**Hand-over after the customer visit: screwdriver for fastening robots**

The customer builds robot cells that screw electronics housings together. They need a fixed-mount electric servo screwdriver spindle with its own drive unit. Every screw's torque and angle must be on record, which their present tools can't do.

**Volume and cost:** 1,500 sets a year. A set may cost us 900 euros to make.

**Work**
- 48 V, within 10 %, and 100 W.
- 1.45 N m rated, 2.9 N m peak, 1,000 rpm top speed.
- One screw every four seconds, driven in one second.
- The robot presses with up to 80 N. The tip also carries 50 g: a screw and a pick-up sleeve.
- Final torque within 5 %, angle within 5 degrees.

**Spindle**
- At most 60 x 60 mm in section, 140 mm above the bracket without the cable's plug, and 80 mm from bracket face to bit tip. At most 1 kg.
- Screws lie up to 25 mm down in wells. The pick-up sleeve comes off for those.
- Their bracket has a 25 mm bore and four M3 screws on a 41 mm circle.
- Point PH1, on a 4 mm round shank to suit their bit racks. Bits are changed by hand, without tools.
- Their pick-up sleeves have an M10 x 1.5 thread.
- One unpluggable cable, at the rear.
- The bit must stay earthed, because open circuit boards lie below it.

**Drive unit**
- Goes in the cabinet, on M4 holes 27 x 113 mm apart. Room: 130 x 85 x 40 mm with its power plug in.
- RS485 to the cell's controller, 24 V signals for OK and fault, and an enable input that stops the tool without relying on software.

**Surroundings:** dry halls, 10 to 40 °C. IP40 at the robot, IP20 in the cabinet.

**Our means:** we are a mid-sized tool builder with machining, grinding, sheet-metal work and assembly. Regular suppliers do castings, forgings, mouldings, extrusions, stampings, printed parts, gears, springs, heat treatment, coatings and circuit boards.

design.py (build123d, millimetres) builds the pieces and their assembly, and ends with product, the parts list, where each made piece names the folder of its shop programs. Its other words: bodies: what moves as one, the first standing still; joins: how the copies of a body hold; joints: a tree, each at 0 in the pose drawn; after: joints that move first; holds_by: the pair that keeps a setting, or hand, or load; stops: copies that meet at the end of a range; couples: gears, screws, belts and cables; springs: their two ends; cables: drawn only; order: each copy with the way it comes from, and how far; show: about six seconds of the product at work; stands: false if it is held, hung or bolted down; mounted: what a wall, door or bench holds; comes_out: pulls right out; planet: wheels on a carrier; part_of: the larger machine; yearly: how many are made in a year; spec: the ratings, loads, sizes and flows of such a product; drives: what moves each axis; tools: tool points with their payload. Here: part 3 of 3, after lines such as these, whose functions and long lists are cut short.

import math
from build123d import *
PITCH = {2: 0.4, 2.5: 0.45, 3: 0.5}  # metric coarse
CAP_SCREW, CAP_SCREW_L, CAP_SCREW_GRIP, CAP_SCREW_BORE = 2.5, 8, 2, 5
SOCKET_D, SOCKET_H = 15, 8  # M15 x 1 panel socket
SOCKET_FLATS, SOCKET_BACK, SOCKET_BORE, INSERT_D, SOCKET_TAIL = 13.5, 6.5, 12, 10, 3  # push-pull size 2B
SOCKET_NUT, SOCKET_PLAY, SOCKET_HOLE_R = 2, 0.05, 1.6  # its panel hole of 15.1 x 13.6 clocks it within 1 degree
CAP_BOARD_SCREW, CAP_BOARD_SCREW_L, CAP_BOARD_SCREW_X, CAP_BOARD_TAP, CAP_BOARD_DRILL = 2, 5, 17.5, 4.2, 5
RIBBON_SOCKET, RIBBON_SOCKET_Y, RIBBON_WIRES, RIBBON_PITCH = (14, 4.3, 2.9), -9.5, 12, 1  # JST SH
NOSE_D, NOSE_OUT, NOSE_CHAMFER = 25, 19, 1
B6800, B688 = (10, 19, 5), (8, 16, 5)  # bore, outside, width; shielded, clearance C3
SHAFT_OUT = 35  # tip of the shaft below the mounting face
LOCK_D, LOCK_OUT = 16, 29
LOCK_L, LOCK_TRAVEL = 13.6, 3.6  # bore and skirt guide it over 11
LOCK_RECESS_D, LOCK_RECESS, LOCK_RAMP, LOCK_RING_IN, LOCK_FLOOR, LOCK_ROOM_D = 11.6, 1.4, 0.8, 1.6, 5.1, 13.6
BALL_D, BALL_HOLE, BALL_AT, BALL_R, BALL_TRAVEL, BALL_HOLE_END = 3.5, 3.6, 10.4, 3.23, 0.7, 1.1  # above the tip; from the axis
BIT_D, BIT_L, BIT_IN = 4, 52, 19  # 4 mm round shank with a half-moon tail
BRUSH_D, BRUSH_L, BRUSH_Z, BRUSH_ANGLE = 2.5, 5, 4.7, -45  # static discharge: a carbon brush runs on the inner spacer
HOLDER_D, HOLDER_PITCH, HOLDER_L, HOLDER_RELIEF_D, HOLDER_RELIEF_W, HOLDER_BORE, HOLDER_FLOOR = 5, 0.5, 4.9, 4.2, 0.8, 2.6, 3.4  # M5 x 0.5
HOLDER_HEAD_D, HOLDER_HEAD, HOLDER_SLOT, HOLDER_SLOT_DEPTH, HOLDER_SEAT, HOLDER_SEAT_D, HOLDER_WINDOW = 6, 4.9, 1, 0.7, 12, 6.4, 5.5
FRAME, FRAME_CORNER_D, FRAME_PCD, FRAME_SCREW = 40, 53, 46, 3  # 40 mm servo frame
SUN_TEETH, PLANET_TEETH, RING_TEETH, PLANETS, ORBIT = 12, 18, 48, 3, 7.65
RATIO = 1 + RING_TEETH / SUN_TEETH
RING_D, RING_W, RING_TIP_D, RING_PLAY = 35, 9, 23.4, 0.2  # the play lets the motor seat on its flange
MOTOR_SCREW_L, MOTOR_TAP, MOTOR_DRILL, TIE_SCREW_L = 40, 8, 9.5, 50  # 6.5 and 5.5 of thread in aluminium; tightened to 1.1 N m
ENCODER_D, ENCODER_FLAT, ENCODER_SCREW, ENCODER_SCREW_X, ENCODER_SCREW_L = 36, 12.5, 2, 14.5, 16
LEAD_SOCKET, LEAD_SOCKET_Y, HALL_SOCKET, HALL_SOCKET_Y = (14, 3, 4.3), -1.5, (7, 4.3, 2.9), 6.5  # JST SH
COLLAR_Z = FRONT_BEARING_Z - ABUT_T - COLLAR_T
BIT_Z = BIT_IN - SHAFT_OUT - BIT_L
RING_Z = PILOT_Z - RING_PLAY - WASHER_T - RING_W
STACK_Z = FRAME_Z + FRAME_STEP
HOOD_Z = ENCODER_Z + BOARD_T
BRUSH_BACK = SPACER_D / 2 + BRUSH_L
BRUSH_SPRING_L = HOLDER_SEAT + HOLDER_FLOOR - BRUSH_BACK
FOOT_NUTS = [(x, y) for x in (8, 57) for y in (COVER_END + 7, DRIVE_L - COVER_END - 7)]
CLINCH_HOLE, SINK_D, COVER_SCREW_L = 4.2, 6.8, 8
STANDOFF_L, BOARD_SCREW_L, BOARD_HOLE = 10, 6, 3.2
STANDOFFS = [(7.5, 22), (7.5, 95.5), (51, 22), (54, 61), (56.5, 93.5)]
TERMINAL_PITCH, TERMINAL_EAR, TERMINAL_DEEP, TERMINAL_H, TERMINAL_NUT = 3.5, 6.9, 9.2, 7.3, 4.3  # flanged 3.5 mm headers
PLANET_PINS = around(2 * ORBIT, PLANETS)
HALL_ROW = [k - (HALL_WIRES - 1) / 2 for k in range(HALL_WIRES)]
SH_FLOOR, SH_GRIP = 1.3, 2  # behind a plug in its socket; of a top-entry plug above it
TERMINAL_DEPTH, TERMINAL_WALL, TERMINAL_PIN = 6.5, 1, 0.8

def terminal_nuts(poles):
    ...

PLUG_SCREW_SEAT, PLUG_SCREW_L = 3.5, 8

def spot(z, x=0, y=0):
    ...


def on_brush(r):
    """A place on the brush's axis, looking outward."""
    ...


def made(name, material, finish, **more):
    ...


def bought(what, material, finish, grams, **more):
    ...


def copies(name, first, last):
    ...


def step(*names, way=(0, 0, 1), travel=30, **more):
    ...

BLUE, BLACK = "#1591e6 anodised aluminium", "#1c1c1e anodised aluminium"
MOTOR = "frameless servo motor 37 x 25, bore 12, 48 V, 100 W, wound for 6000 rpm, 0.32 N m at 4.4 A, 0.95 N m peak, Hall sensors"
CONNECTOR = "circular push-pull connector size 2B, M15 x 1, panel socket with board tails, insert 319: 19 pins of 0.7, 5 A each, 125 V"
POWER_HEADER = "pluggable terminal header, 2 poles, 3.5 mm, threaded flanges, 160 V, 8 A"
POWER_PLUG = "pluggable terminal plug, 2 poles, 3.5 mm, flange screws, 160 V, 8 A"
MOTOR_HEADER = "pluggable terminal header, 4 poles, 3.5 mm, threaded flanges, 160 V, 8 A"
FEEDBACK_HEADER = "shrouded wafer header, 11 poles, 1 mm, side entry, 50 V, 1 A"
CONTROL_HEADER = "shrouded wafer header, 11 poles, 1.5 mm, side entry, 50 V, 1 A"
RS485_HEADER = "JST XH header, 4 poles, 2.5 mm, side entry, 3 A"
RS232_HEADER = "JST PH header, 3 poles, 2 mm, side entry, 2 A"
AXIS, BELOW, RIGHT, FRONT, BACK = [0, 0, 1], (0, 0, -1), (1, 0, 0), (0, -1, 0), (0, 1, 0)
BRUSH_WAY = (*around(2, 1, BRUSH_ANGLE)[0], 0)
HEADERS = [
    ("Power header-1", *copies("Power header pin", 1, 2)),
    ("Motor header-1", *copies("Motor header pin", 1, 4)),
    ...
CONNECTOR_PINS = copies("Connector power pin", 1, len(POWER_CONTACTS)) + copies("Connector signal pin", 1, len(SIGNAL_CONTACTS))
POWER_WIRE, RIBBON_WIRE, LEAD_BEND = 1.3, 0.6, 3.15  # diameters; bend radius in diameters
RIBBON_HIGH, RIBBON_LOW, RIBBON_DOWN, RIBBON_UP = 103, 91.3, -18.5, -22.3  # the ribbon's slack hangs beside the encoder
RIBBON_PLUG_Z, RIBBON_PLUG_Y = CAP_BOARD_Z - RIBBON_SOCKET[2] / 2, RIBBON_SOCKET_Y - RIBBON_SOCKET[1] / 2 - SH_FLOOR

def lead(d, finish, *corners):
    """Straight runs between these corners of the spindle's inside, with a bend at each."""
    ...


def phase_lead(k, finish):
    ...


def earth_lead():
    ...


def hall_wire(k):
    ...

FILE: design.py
def ribbon_wire(x):
    return lead(RIBBON_WIRE, "grey plastic", (x, LEAD_SOCKET_Y, HOOD_Z + LEAD_SOCKET[2] + SH_GRIP), (x, LEAD_SOCKET_Y, RIBBON_HIGH), (x, RIBBON_DOWN, RIBBON_HIGH), (x, RIBBON_DOWN, RIBBON_LOW),
                (x, RIBBON_UP, RIBBON_LOW), (x, RIBBON_UP, RIBBON_PLUG_Z), (x, RIBBON_PLUG_Y, RIBBON_PLUG_Z))


product = {
    "name": "Servo screwdriver spindle with 48 V drive",
    "yearly": 1500,
    "part_of": "screw-fastening robot",
    "stands": False,
    "mounted": ["Front cap-1", "Drive base-1"],
    "pieces": {
        **made("Front cap", "aluminium 6061-T6", BLACK),
        **made("Sleeve", "aluminium 6063-T6", BLUE),
        **made("Rear cap", "aluminium 6061-T6", BLACK),
        **made("Nose", "stainless steel 303", "stainless steel",
               threads=[{"male": False, "d": HOLDER_D, "pitch": HOLDER_PITCH, "from": [HOLDER_SEAT, 0, NOSE_OUT + BRUSH_Z], "to": [B6800[1] / 2, 0, NOSE_OUT + BRUSH_Z]}]),
        **made("Inner spacer", "stainless steel 303", "stainless steel"),  # bare, as the brush's track
        **made("Outer spacer", "free-cutting steel 11SMnPb30", "blackened steel"),
        **made("Spindle shaft", "alloy steel 42CrMo4", "nickel"),
        **made("Lock sleeve", "stainless steel 420", "stainless steel"),
        **made("Lock spring", "spring steel", "steel"),
        **made("Bit", "tool steel O1", "steel"),
        **made("Drive pin", "tool steel O1", "steel"),
        **made("Brush holder", "brass C360", "brass", threads=[{"male": True, "d": HOLDER_D, "pitch": HOLDER_PITCH, "from": [0, 0, -HOLDER_RELIEF_W], "to": [0, 0, -HOLDER_L]}]),
        **made("Contact spring", "stainless steel 304", "stainless steel"),
        **made("Gear housing", "aluminium 6061-T6", "aluminium"),
        **made("Planet carrier", "alloy steel 42CrMo4", "steel"),
        **made("Planet gear", "case-hardening steel 16MnCr5", "steel"),
        **made("Sun gear", "case-hardening steel 16MnCr5", "steel"),
        **made("Ring gear", "alloy steel 42CrMo4", "steel"),
        **made("Thrust washer", "spring steel", "steel"),
        **made("Front shield", "aluminium 6061-T6", "aluminium"),
        **made("Motor frame", "aluminium 6061-T6", "aluminium"),
        **made("Rear shield", "aluminium 6061-T6", "aluminium"),
        **made("Rotor shaft", "alloy steel 42CrMo4", "steel"),
        **made("Encoder hub", "aluminium 6061-T6", "aluminium"),
        **made("Encoder bracket", "aluminium 6061-T6", "aluminium"),
        **made("Encoder board", "FR4", "green"),
        **made("Encoder cover", "PBT-GF30", "black plastic"),
        **made("Drive base", "aluminium 6063-T6", BLUE),
        **made("Drive cover", "aluminium 5052-H32", BLUE),
        **made("Drive board", "FR4", "green"),
        **made("Thermal pad", "silicone", "grey rubber"),  # a soft, ceramic-filled grade
        **made("Support washer", "stainless steel 304", "stainless steel"),
        **made("Connector board", "FR4", "green"),
        "Cap screw": {"bought": f"ISO4762 M{CAP_SCREW}x{CAP_SCREW_L}", "finish": "blackened steel"},
        "Nose screw": {"bought": f"ISO4762 M{CAP_SCREW}x{CAP_SCREW_L}", "finish": "blackened steel"},
        "Motor screw": {"bought": f"ISO4762 M{FRAME_SCREW}x{MOTOR_SCREW_L}"},
        "Tie screw": {"bought": f"ISO4762 M{FRAME_SCREW}x{TIE_SCREW_L}"},
        "Encoder screw": {"bought": f"ISO7045 M{ENCODER_SCREW}x{ENCODER_SCREW_L}"},
        "Connector board screw": {"bought": f"ISO7045 M{CAP_BOARD_SCREW}x{CAP_BOARD_SCREW_L}"},
        "Board screw": {"bought": f"ISO7045 M3x{BOARD_SCREW_L}"},
        "Cover screw": {"bought": f"ISO10642 M3x{COVER_SCREW_L}"},
        "Clinch nut": {"bought": "CLINCH M3"},
        "Standoff": {"bought": f"STANDOFF M3x{STANDOFF_L}"},
        **{f"{where} bearing {ring} ring": {"bought": f"BEARING {size}"} for where, size in (("Nose", 6800), ("Carrier", 6800), ("Rotor", 688)) for ring in ("inner", "outer")},
        "Lock ball": {"bought": f"BALL {BALL_D}"},
        "Earthing brush": bought("carbon brush, silver-graphite, round 2.5 x 5", "carbon graphite", "black", 0.08),
        "Bore circlip": bought("bore circlip DIN 472 19 x 1, groove 20 x 1.1", "spring steel", "blackened spring steel", 0.8, flexible=True),
        "Wire snap ring": bought("round wire snap ring DIN 7993 A10, on a shaft 10, wire 0.8", "spring steel", "steel, oiled", 0.12, flexible=True),
        "Wave washer": bought("wave spring washer for bearing 625, 15.6 x 12.8 x 0.2, 20 N", "spring steel", "bright steel", 0.1, flexible=True),
        "Cap dowel": bought("hardened dowel pin 3 m6 x 12, steel, ISO 8734", "hardened steel, 60 HRC", "ground steel", 0.67),
        "Motor dowel": bought("hardened dowel pin 2.5 m6 x 10, steel, ISO 8734", "hardened steel, 60 HRC", "ground steel", 0.39),
        "Frame dowel": bought("hardened dowel pin 2.5 m6 x 8, steel, ISO 8734", "hardened steel, 60 HRC", "ground steel", 0.31),
        "Ring dowel": bought("hardened dowel pin 2.5 m6 x 10, steel, ISO 8734", "hardened steel, 60 HRC", "ground steel", 0.39),
        "Planet needle bearing": bought("needle roller bearing, cage and needles, K 3 x 5 x 7", "hardened steel needles in a polyamide cage", "ground steel", 0.3),
        "Planet pin": bought("hardened needle roller 3 x 11.8, grade G2, DIN 5402", "hardened steel, 60 HRC", "ground steel", 0.65),
        "Earth tag": bought("earth lug for M3, 6 across, with an upright solder tail", "brass, tinned", "tin", 0.15),
        "Motor stator": bought(MOTOR, "laminated silicon steel with the slots' copper", "steel", 112),
        "Motor windings": bought(MOTOR, "copper, potted", "copper", 14),
        "Motor Hall board": bought(MOTOR, "glass-epoxy board", "green", 1.5),
        "Motor rotor": bought(MOTOR, "steel ring with neodymium magnets", "nickel", 62),
        "Code disc": bought("reflective encoder code disc 19 x 8, 600 lines and index", "stainless steel", "chrome", 0.5),
        "Encoder sensor": bought("reflective optical encoder sensor, 3 channels, 4 x interpolation, 9600 counts a turn, 5 V", "epoxy", "black plastic", 0.03),
        "Encoder socket": bought("JST SH header, 12 poles, 1 mm, top entry, 1 A", "polyamide", "white plastic", 0.2),
        "Encoder plug": bought("JST SH plug, 12 poles, 1 mm, keyed, 1 A", "polyamide", "white plastic", 0.2),
        "Hall socket": bought("JST SH header, 5 poles, 1 mm, side entry, 1 A", "polyamide", "white plastic", 0.1),
        "Hall plug": bought("JST SH plug, 5 poles, 1 mm, keyed, 1 A", "polyamide", "white plastic", 0.1),
        "Ribbon socket": bought("JST SH header, 12 poles, 1 mm, side entry, 1 A", "polyamide", "white plastic", 0.25),
        "Ribbon plug": bought("JST SH plug, 12 poles, 1 mm, keyed, 1 A", "polyamide", "white plastic", 0.2),
        "Motor socket": bought("Molex Micro-Fit 3.0 header 43650-0410, 4 poles, side entry, surface mount, 8.5 A", "liquid-crystal polymer", "black plastic", 1.1),
        "Motor plug": bought("Molex Micro-Fit 3.0 plug 43645-0400, 4 poles, keyed, with latch, 8.5 A", "polyamide", "black plastic", 0.8),
        "Lead liner": bought("silicone sleeving 3.5 x 4.5, 180 C, 7 long", "silicone", "white rubber", 0.05),
        "Connector shell": bought(CONNECTOR, "brass, nickel plated", "nickel", 10.5, threads=[{"male": True, "d": SOCKET_D, "pitch": 1, "from": [0, 0, 0], "to": [0, 0, -SOCKET_BACK]}]),
        "Connector insert": bought(CONNECTOR, "PPS", "black plastic", 0.75),
        "Connector power pin": bought(CONNECTOR, "brass, gold plated", "gold", 0.04),
        "Connector signal pin": bought(CONNECTOR, "brass, gold plated", "gold", 0.04),
        "Connector nut": bought(CONNECTOR, "brass, nickel plated", "nickel", 1.3, threads=[{"male": False, "d": SOCKET_D, "pitch": 1, "from": [0, 0, 0], "to": [0, 0, SOCKET_NUT]}]),
        "MOSFET": bought("MOSFET IRF540NS, TO-263, 100 V, 33 A", "epoxy on a copper tab", "black plastic", 1.4),
        "Power header": bought(POWER_HEADER, "polyamide", "#2f7d32 plastic", 1.3,
                               threads=[{"male": False, "d": 2, "pitch": PITCH[2], "from": [0, y, TERMINAL_H / 2], "to": [-TERMINAL_DEPTH, y, TERMINAL_H / 2]} for y in terminal_nuts(2)]),
        "Power header pin": bought(POWER_HEADER, "brass, tinned", "tin", 0.1),
        "Power plug": bought(POWER_PLUG, "polyamide", "#2f7d32 plastic", 2),
        "Power plug screw": bought(POWER_PLUG, "brass", "copper", 0.3, threads=[{"male": True, "d": 2, "pitch": PITCH[2], "from": [0, 0, 0], "to": [0, 0, -PLUG_SCREW_L]}]),
        "Motor header": bought(MOTOR_HEADER, "polyamide", "#173f30 plastic", 1.8,
                               threads=[{"male": False, "d": 2, "pitch": PITCH[2], "from": [0, y, TERMINAL_H / 2], "to": [-TERMINAL_DEPTH, y, TERMINAL_H / 2]} for y in terminal_nuts(4)]),
        "Motor header pin": bought(MOTOR_HEADER, "brass, tinned", "tin", 0.1),
        "Encoder header": bought(FEEDBACK_HEADER, "polyamide", "#d8d4dc plastic", 1.1),
        **{f"Encoder header {length} pin": bought(FEEDBACK_HEADER, "brass, tinned", "dark tin", 0.015) for length in ("long", "short")},
        "Control header": bought(CONTROL_HEADER, "polyamide", "#d8d4dc plastic", 1.9),
        "Control header pin": bought(CONTROL_HEADER, "brass, tinned", "dark tin", 0.03),
        "RS485 header": bought(RS485_HEADER, "polyamide", "white plastic", 0.6),
        "RS485 header pin": bought(RS485_HEADER, "brass, tinned", "tin", 0.05),
        "RS232 header": bought(RS232_HEADER, "polyamide", "white plastic", 0.2),
        "RS232 header pin": bought(RS232_HEADER, "brass, tinned", "tin", 0.03),
        "Status lamps": bought("two-level LED indicator 3 mm, green and red, side entry, 2 V 5 mA", "polyamide and epoxy", "black plastic", 0.6),
        "Setting switches": bought("DIP switch, 3 poles, piano type, 24 V 25 mA", "PBT", "red plastic", 0.9),
    },

    "bodies": {
        "housing": ["Front cap-1"],  # with the drive, which is a unit of its own in the machine's cabinet, and the brush, which moves only as it wears
        # The carrier turns with the shaft through a tongue with 0.1 of play; the needle cages roll slower than their planets
        "spindle": ["Spindle shaft-1", "Drive pin-1", "Inner spacer-1", *copies("Nose bearing inner ring", 1, 2), *copies("Wire snap ring", 1, 2), "Lock spring-1",
                    "Planet carrier-1", "Carrier bearing inner ring-1", *copies("Planet pin", 1, PLANETS)],
        "rotor": ["Rotor shaft-1", "Motor rotor-1", "Sun gear-1", *copies("Rotor bearing inner ring", 1, 2), "Encoder hub-1", "Code disc-1"],
        **{f"planet {k}": [f"Planet gear-{k}", f"Planet needle bearing-{k}"] for k in range(1, PLANETS + 1)},
        "lock sleeve": ["Lock sleeve-1"],
        "lock ball": ["Lock ball-1"],
        "bit": ["Bit-1"],
    },
    "joins": [
        ["Drive pin-1", "Spindle shaft-1", "press"],
        *[[f"Nose bearing inner ring-{k}", "Spindle shaft-1", "press"] for k in (1, 2)],
        ["Carrier bearing inner ring-1", "Planet carrier-1", "press"],
        ["Carrier bearing outer ring-1", "Gear housing-1", "press"],
        *[[pin, "Planet carrier-1", "press"] for pin in copies("Planet pin", 1, PLANETS)],
        *[[pin, "Gear housing-1", "press"] for pin in (*copies("Ring dowel", 1, 2), "Motor dowel-1")],
        *[[pin, "Front cap-1", "press"] for pin in copies("Cap dowel", 1, 2)],
        ["Frame dowel-1", "Front shield-1", "press"],
        ["Sun gear-1", "Rotor shaft-1", "press"],
        *[[f"Rotor bearing inner ring-{k}", "Rotor shaft-1", "press"] for k in (1, 2)],
        ["Rotor bearing outer ring-2", "Rear shield-1", "press"],
        ["Motor rotor-1", "Rotor shaft-1", "glue"],
        ["Motor stator-1", "Motor frame-1", "glue"],
        ["Encoder hub-1", "Rotor shaft-1", "press"],
        ["Code disc-1", "Encoder hub-1", "glue"],
        *[[liner, "Rear shield-1", "press"] for liner in copies("Lead liner", 1, 2)],
        *[[part, "Encoder board-1", "solder"] for part in ("Encoder sensor-1", "Encoder socket-1", "Hall socket-1")],
        ["Connector insert-1", "Connector shell-1", "press"],
        *[[pin, "Connector insert-1", "press"] for pin in CONNECTOR_PINS],
        *[[part, "Connector board-1", "solder"] for part in (*CONNECTOR_PINS, "Motor socket-1", "Ribbon socket-1")],
        *[[f"{name} plug-1", f"{name} socket-1", "press"] for name in ("Encoder", "Hall", "Ribbon")],  # held by their contacts and a detent, and pulled by hand
        ["Motor plug-1", "Motor socket-1", "snap"],
        *[[post, "Drive base-1", "press"] for post in copies("Standoff", 1, len(STANDOFFS))],
        *[[nut, "Drive cover-1", "press"] for nut in copies("Clinch nut", 1, len(FOOT_NUTS))],
        ["Thermal pad-1", "Drive base-1", "glue"],  # by its own tack, and squeezed by a fifth under the transistors
        *[[part, "Drive board-1", "solder"] for part in (*copies("MOSFET", 1, 6), *(pin for _, *pins in HEADERS for pin in pins), "Status lamps-1", "Setting switches-1")],
    ],
    "joints": [
        {"name": "spindle", "type": "hinge", "on": "housing", "moves": "spindle", "at": spot(0), "axis": [0, 0, -1]},
        {"name": "rotor", "type": "hinge", "on": "housing", "moves": "rotor", "at": spot(STACK_Z), "axis": [0, 0, -1]},
        *[{"name": f"planet {k}", "type": "hinge", "on": "spindle", "moves": f"planet {k}", "at": spot(RING_Z + RING_W / 2, x, y), "axis": [0, 0, -1]} for k, (x, y) in enumerate(PLANET_PINS, 1)],
        {"name": "unlock", "type": "slide", "on": "spindle", "moves": "lock sleeve", "at": spot(-LOCK_OUT), "axis": AXIS, "range": [0, LOCK_TRAVEL]},
        {"name": "ball", "type": "slide", "on": "spindle", "moves": "lock ball", "at": spot(BALL_AT - SHAFT_OUT, BALL_R), "axis": [1, 0, 0], "range": [0, BALL_TRAVEL], "after": {"unlock": LOCK_TRAVEL}},
        {"name": "bit change", "type": "slide", "on": "spindle", "moves": "bit", "at": spot(-SHAFT_OUT), "axis": [0, 0, -1], "range": [0, BIT_IN + 2], "comes_out": True,
         "after": {"unlock": LOCK_TRAVEL, "ball": BALL_TRAVEL}, "holds_by": ["Lock ball-1", "Bit-1"]},
    ],
    "stops": [
        {"joint": "unlock", "at": 0, "between": ["Lock sleeve-1", "Wire snap ring-1"]},
        {"joint": "unlock", "at": LOCK_TRAVEL, "between": ["Lock sleeve-1", "Spindle shaft-1"]},
        {"joint": "ball", "at": 0, "between": ["Lock ball-1", "Bit-1"]},
        {"joint": "ball", "at": BALL_TRAVEL, "between": ["Lock ball-1", "Lock sleeve-1"]},
        {"joint": "bit change", "at": 0, "between": ["Bit-1", "Spindle shaft-1"]},
    ],
    "couples": [
        *[{"follows": f"planet {k}", "drive": "spindle", "ratio": -RING_TEETH / PLANET_TEETH, "between": [f"Planet gear-{k}", "Ring gear-1"], "planet": True} for k in range(1, PLANETS + 1)],
        {"follows": "rotor", "drive": "spindle", "ratio": RATIO, "between": ["Sun gear-1", "Planet gear-1"], "planet": True},
    ],
    "springs": [
        {"copy": "Lock spring-1", "from": ["lock sleeve", spot(LOCK_FLOOR - LOCK_OUT)], "to": ["spindle", spot(COLLAR_Z)]},
        {"copy": "Contact spring-1", "from": ["housing", list(on_brush(BRUSH_BACK).position)], "to": ["housing", list(on_brush(BRUSH_BACK + BRUSH_SPRING_L).position)]},
    ],
    # Motor 0.32 N m rated through 5:1 at 92 %; the drive limits the current to 8.8 A, twice the rated one, and the motor to 5000 rpm.
    # The gear stage and the bit lock are greased for life.
    "drives": [{"joint": "spindle", "by": ["Motor stator-1", "Motor rotor-1"], "rated": 1.45, "peak": 2.9, "speed": 6000, "brake": False}],
    "tools": [{"on": "Bit-1", "at": spot(BIT_Z), "payload_kg": 0.05}],
    # Rails: 48 V within 10 %, 3 A (6 A peak) from the machine's supply through the power plug and fuse F1 to the bridge; on the drive board 12 V, 0.3 A (U1) for U2, the brake
    #   chopper and, through Q8, the gate drivers; 5 V, 0.45 A (U2) for encoder, Hall sensors and U3; 3.3 V, 0.15 A (U3) for the logic.
    # Motor: bridge Q1 to Q6, 4.4 A rated, 8.8 A peak for one second in four at most > motor header (8 A) > the machine's spindle cable > two pins of the connector a phase (10 A) > connector board >
    #   motor plug (8.5 A) > three leads of 0.5 mm2.
    # Braking returns 0.8 J and 330 W at most: from 55.8 V a comparator switches 9.4 ohm across the bus (Q7), which stays under 57 V. D3 takes only the supply's surges,
    #   76 V at 24 A; capacitors and current amplifiers bear 80 V, converter and transistors 100 V.
    # Earth: drive base > motor header > spindle cable > connector > motor plug > lead to the tag under a tie screw > motor > front cap > nose > brush > shaft and bit.
    #   The cable's screens join the motor header's earth pole and the connector's shell, which the rear cap's bare seats tie to the connector board's earthed screw.
    # Encoder: sensor > line driver > encoder plug > ribbon > ribbon plug > connector board > connector > spindle cable > encoder header > receiver U8.
    # Hall sensors: five wires > Hall plug on the encoder board > the same ribbon and cable > RC filters > Schmitt buffer U19.
    # Stop: the machine's stop button opens the enable input of the control header, and the machine's contactor in the 48 V feed. The input acts twice, past the
    #   controller: one optocoupler shuts the gate drivers down, and a second opens Q8, which takes their 12 V away. There is no holding brake and no fan.
    # Result: the OK and fault outputs are floating Darlington couplers for 24 V, 50 mA.
    # RS485: both headers > TVS array D7, which leaves the bus its -7 to +12 V > transceiver U10.
    # The spindle cable is not drawn: it is ordered to length with the machine. Both units are supplied unplugged, and the spindle's wiring ends at its connector.
    # The loops let the rear cap be held 30 above the sleeve while its two plugs are pushed in or pulled.
    "cables": [
        *[phase_lead(k, finish) for k, finish in enumerate(("red plastic", "white plastic", "black plastic"))],
        earth_lead(),
        *[ribbon_wire((k - (RIBBON_WIRES - 1) / 2) * RIBBON_PITCH) for k in range(RIBBON_WIRES)],
        *[hall_wire(k) for k in HALL_ROW],
    ],
    "order": [
        step("Front cap-1"),
        step(*copies("Cap dowel", 1, 2), travel=10),
        {"group": "nose unit", "steps": [
            step("Nose-1"),
            {"group": "shaft unit", "steps": [
                step("Spindle shaft-1"),
                step("Drive pin-1", way=RIGHT, travel=12),  # by a stepped punch that holds its flat, past a gauge bit in the socket
                step("Nose bearing inner ring-1", "Nose bearing outer ring-1", travel=35),
                step("Inner spacer-1", "Outer spacer-1"),
                step("Nose bearing inner ring-2", "Nose bearing outer ring-2", travel=15),
                step("Wire snap ring-2", travel=10),
            ]},
            step("@shaft unit", travel=55),  # with the outer spacer's window at the brush holder's thread
            step("Support washer-1", travel=10),
            step("Bore circlip-1", travel=10),
            {"group": "brush", "steps": [step("Brush holder-1"), *[step(name, way=[-v for v in BRUSH_WAY], travel=10) for name in ("Contact spring-1", "Earthing brush-1")]]},
            step("@brush", way=BRUSH_WAY, travel=12),
            step("Lock ball-1", way=RIGHT, travel=15),  # ball, hole and the sleeve's bores are greased
            step("Lock spring-1", way=BELOW, travel=25),
            step("Lock sleeve-1", way=BELOW, travel=20),
            step("Wire snap ring-1", way=BELOW, travel=10, aside={"Lock sleeve-1": [0, 0, LOCK_TRAVEL]}),
        ]},
        step("@nose unit", travel=55),
        step(*copies("Nose screw", 1, 3), travel=15),
        {"group": "gear stage", "steps": [
            step("Gear housing-1"),
            step("Carrier bearing inner ring-1", "Carrier bearing outer ring-1"),  # pressed in by its outer ring
            step(*copies("Ring dowel", 1, 2), "Motor dowel-1", travel=20),
            {"group": "carrier", "steps": [step("Planet carrier-1"), step(*copies("Planet pin", 1, PLANETS), travel=15)]},
            step("@carrier"),  # a tube bears the inner ring from below, through the housing's lip, so that no force passes the balls
            step("Ring gear-1", travel=15),
            step(*copies("Planet needle bearing", 1, PLANETS), travel=15),
            step(*copies("Planet gear", 1, PLANETS), travel=15),
            step("Thrust washer-1", travel=5),
        ]},
        step("@gear stage", travel=12),  # it rests on its dowels while the shaft is turned from below, until the tongue drops in
        {"group": "motor", "steps": [
            step("Front shield-1"),
            step("Frame dowel-1", travel=10),
            step("Wave washer-1", travel=10),
            {"group": "rotor unit", "steps": [
                step("Rotor shaft-1"),
                step("Sun gear-1", way=BELOW, travel=20),
                step("Motor rotor-1", travel=45),
                step("Rotor bearing inner ring-1", "Rotor bearing outer ring-1", way=BELOW, travel=20),
            ]},
            step("@rotor unit", travel=20),
            {"group": "stator unit", "steps": [step("Motor frame-1"), step("Motor stator-1", "Motor windings-1", "Motor Hall board-1", travel=40)]},
            step("@stator unit", travel=50),
            {"group": "rear bearing", "steps": [
                step("Rear shield-1"),
                step("Rotor bearing inner ring-2", "Rotor bearing outer ring-2", way=BELOW, travel=10),
            ]},
            step("@rear bearing", travel=15),  # pressed on by the inner ring; the motor's leads, which come with liners and plugs, lie outward in the shield's throats
            step(*copies("Lead liner", 1, 2), travel=10),
            step("Earth tag-1", travel=10),
            step(*copies("Tie screw", 1, 2), travel=55),
            step("Encoder bracket-1", travel=10),
            {"group": "code wheel", "steps": [step("Encoder hub-1"), step("Code disc-1", travel=5)]},
            step("@code wheel", travel=10),
            {"group": "encoder board", "steps": [
                step("Encoder board-1"),
                step("Encoder sensor-1", way=BELOW, travel=5),
                step("Encoder socket-1", "Hall socket-1", travel=5),
            ]},
            step("@encoder board", travel=10),
            step("Hall plug-1", way=BACK, travel=6),
            step("Encoder cover-1", travel=10),
            step(*copies("Encoder screw", 1, 2), travel=25),
        ]},
        step("@motor", travel=15),
        step(*copies("Motor screw", 1, 2), travel=95),
        step("Sleeve-1", travel=95),
        step(*copies("Cap screw", 1, 4), way=BELOW, travel=20),
        step("Encoder plug-1", travel=20),
        {"group": "rear end", "steps": [
            step("Rear cap-1"),
            step("Connector shell-1", "Connector insert-1", *CONNECTOR_PINS, travel=15),
            step("Connector nut-1", way=BELOW, travel=10),
            {"group": "connector board", "steps": [step("Connector board-1"), step("Motor socket-1", "Ribbon socket-1", way=BELOW, travel=5)]},
            step("@connector board", way=BELOW, travel=10),
            step(*copies("Connector board screw", 1, 2), way=BELOW, travel=10),  # the connector's tails are soldered after this, free of strain
            step("Motor plug-1", way=RIGHT, travel=10),
            step("Ribbon plug-1", way=FRONT, travel=6),
        ]},
        step("@rear end", travel=15),
        step(*copies("Cap screw", 5, 8), travel=15),
        step("Bit-1", way=BELOW, travel=25, aside={"Lock sleeve-1": [0, 0, LOCK_TRAVEL], "Lock ball-1": [BALL_TRAVEL, 0, 0]}),
        step("Drive base-1", way=FRONT),
        step(*copies("Standoff", 1, len(STANDOFFS)), way=BACK, travel=12),
        step("Thermal pad-1", way=FRONT),
        {"group": "drive board", "steps": [
            step("Drive board-1", way=FRONT),
            step(*copies("MOSFET", 1, 6), way=BACK, travel=10),
            *[step(*header, way=FRONT, travel=15) for header in HEADERS],
            step("Status lamps-1", "Setting switches-1", way=FRONT, travel=15),
        ]},
        step("@drive board", way=FRONT),
        step(*copies("Board screw", 1, len(STANDOFFS)), way=FRONT),
        {"group": "cover", "steps": [step("Drive cover-1", way=FRONT), step(*copies("Clinch nut", 1, len(FOOT_NUTS)), way=FRONT, travel=5)]},
        step("@cover", way=RIGHT, travel=75),
        step(*copies("Cover screw", 1, len(FOOT_NUTS)), way=BACK, travel=12),
        step("Power plug-1", *copies("Power plug screw", 1, 2), way=RIGHT, travel=12),
    ],
    "show": [
        {"move": {"unlock": LOCK_TRAVEL}, "seconds": 0.4},
        {"move": {"ball": BALL_TRAVEL}, "seconds": 0.1},
        {"move": {"bit change": BIT_IN + 2}, "seconds": 0.6},
        {"move": {"bit change": 0}, "seconds": 0.6},
        {"move": {"ball": 0}, "seconds": 0.1},
        {"move": {"unlock": 0}, "seconds": 0.3},
        {"move": {"spindle": 180}, "seconds": 1},
        {"move": {"spindle": 1350}, "seconds": 2, "steady": True},
        {"move": {"spindle": 1440}, "seconds": 1},
    ],
    "spec": {
        "grams": 1050,
        "volts": 48,
        "watts": 100,  # for a quarter of each cycle at most, to which the drive limits it; the heat leaves by the gear housing, front cap, bracket and sleeve
        "ip": 20,  # the drive, in its cabinet; the spindle is closed to IP40
        "loads": [{"on": "Bit-1", "newtons": 80, "way": AXIS, "at": spot(BIT_Z)}, {"joint": "spindle", "newton_metres": 2.9}],
    },
}
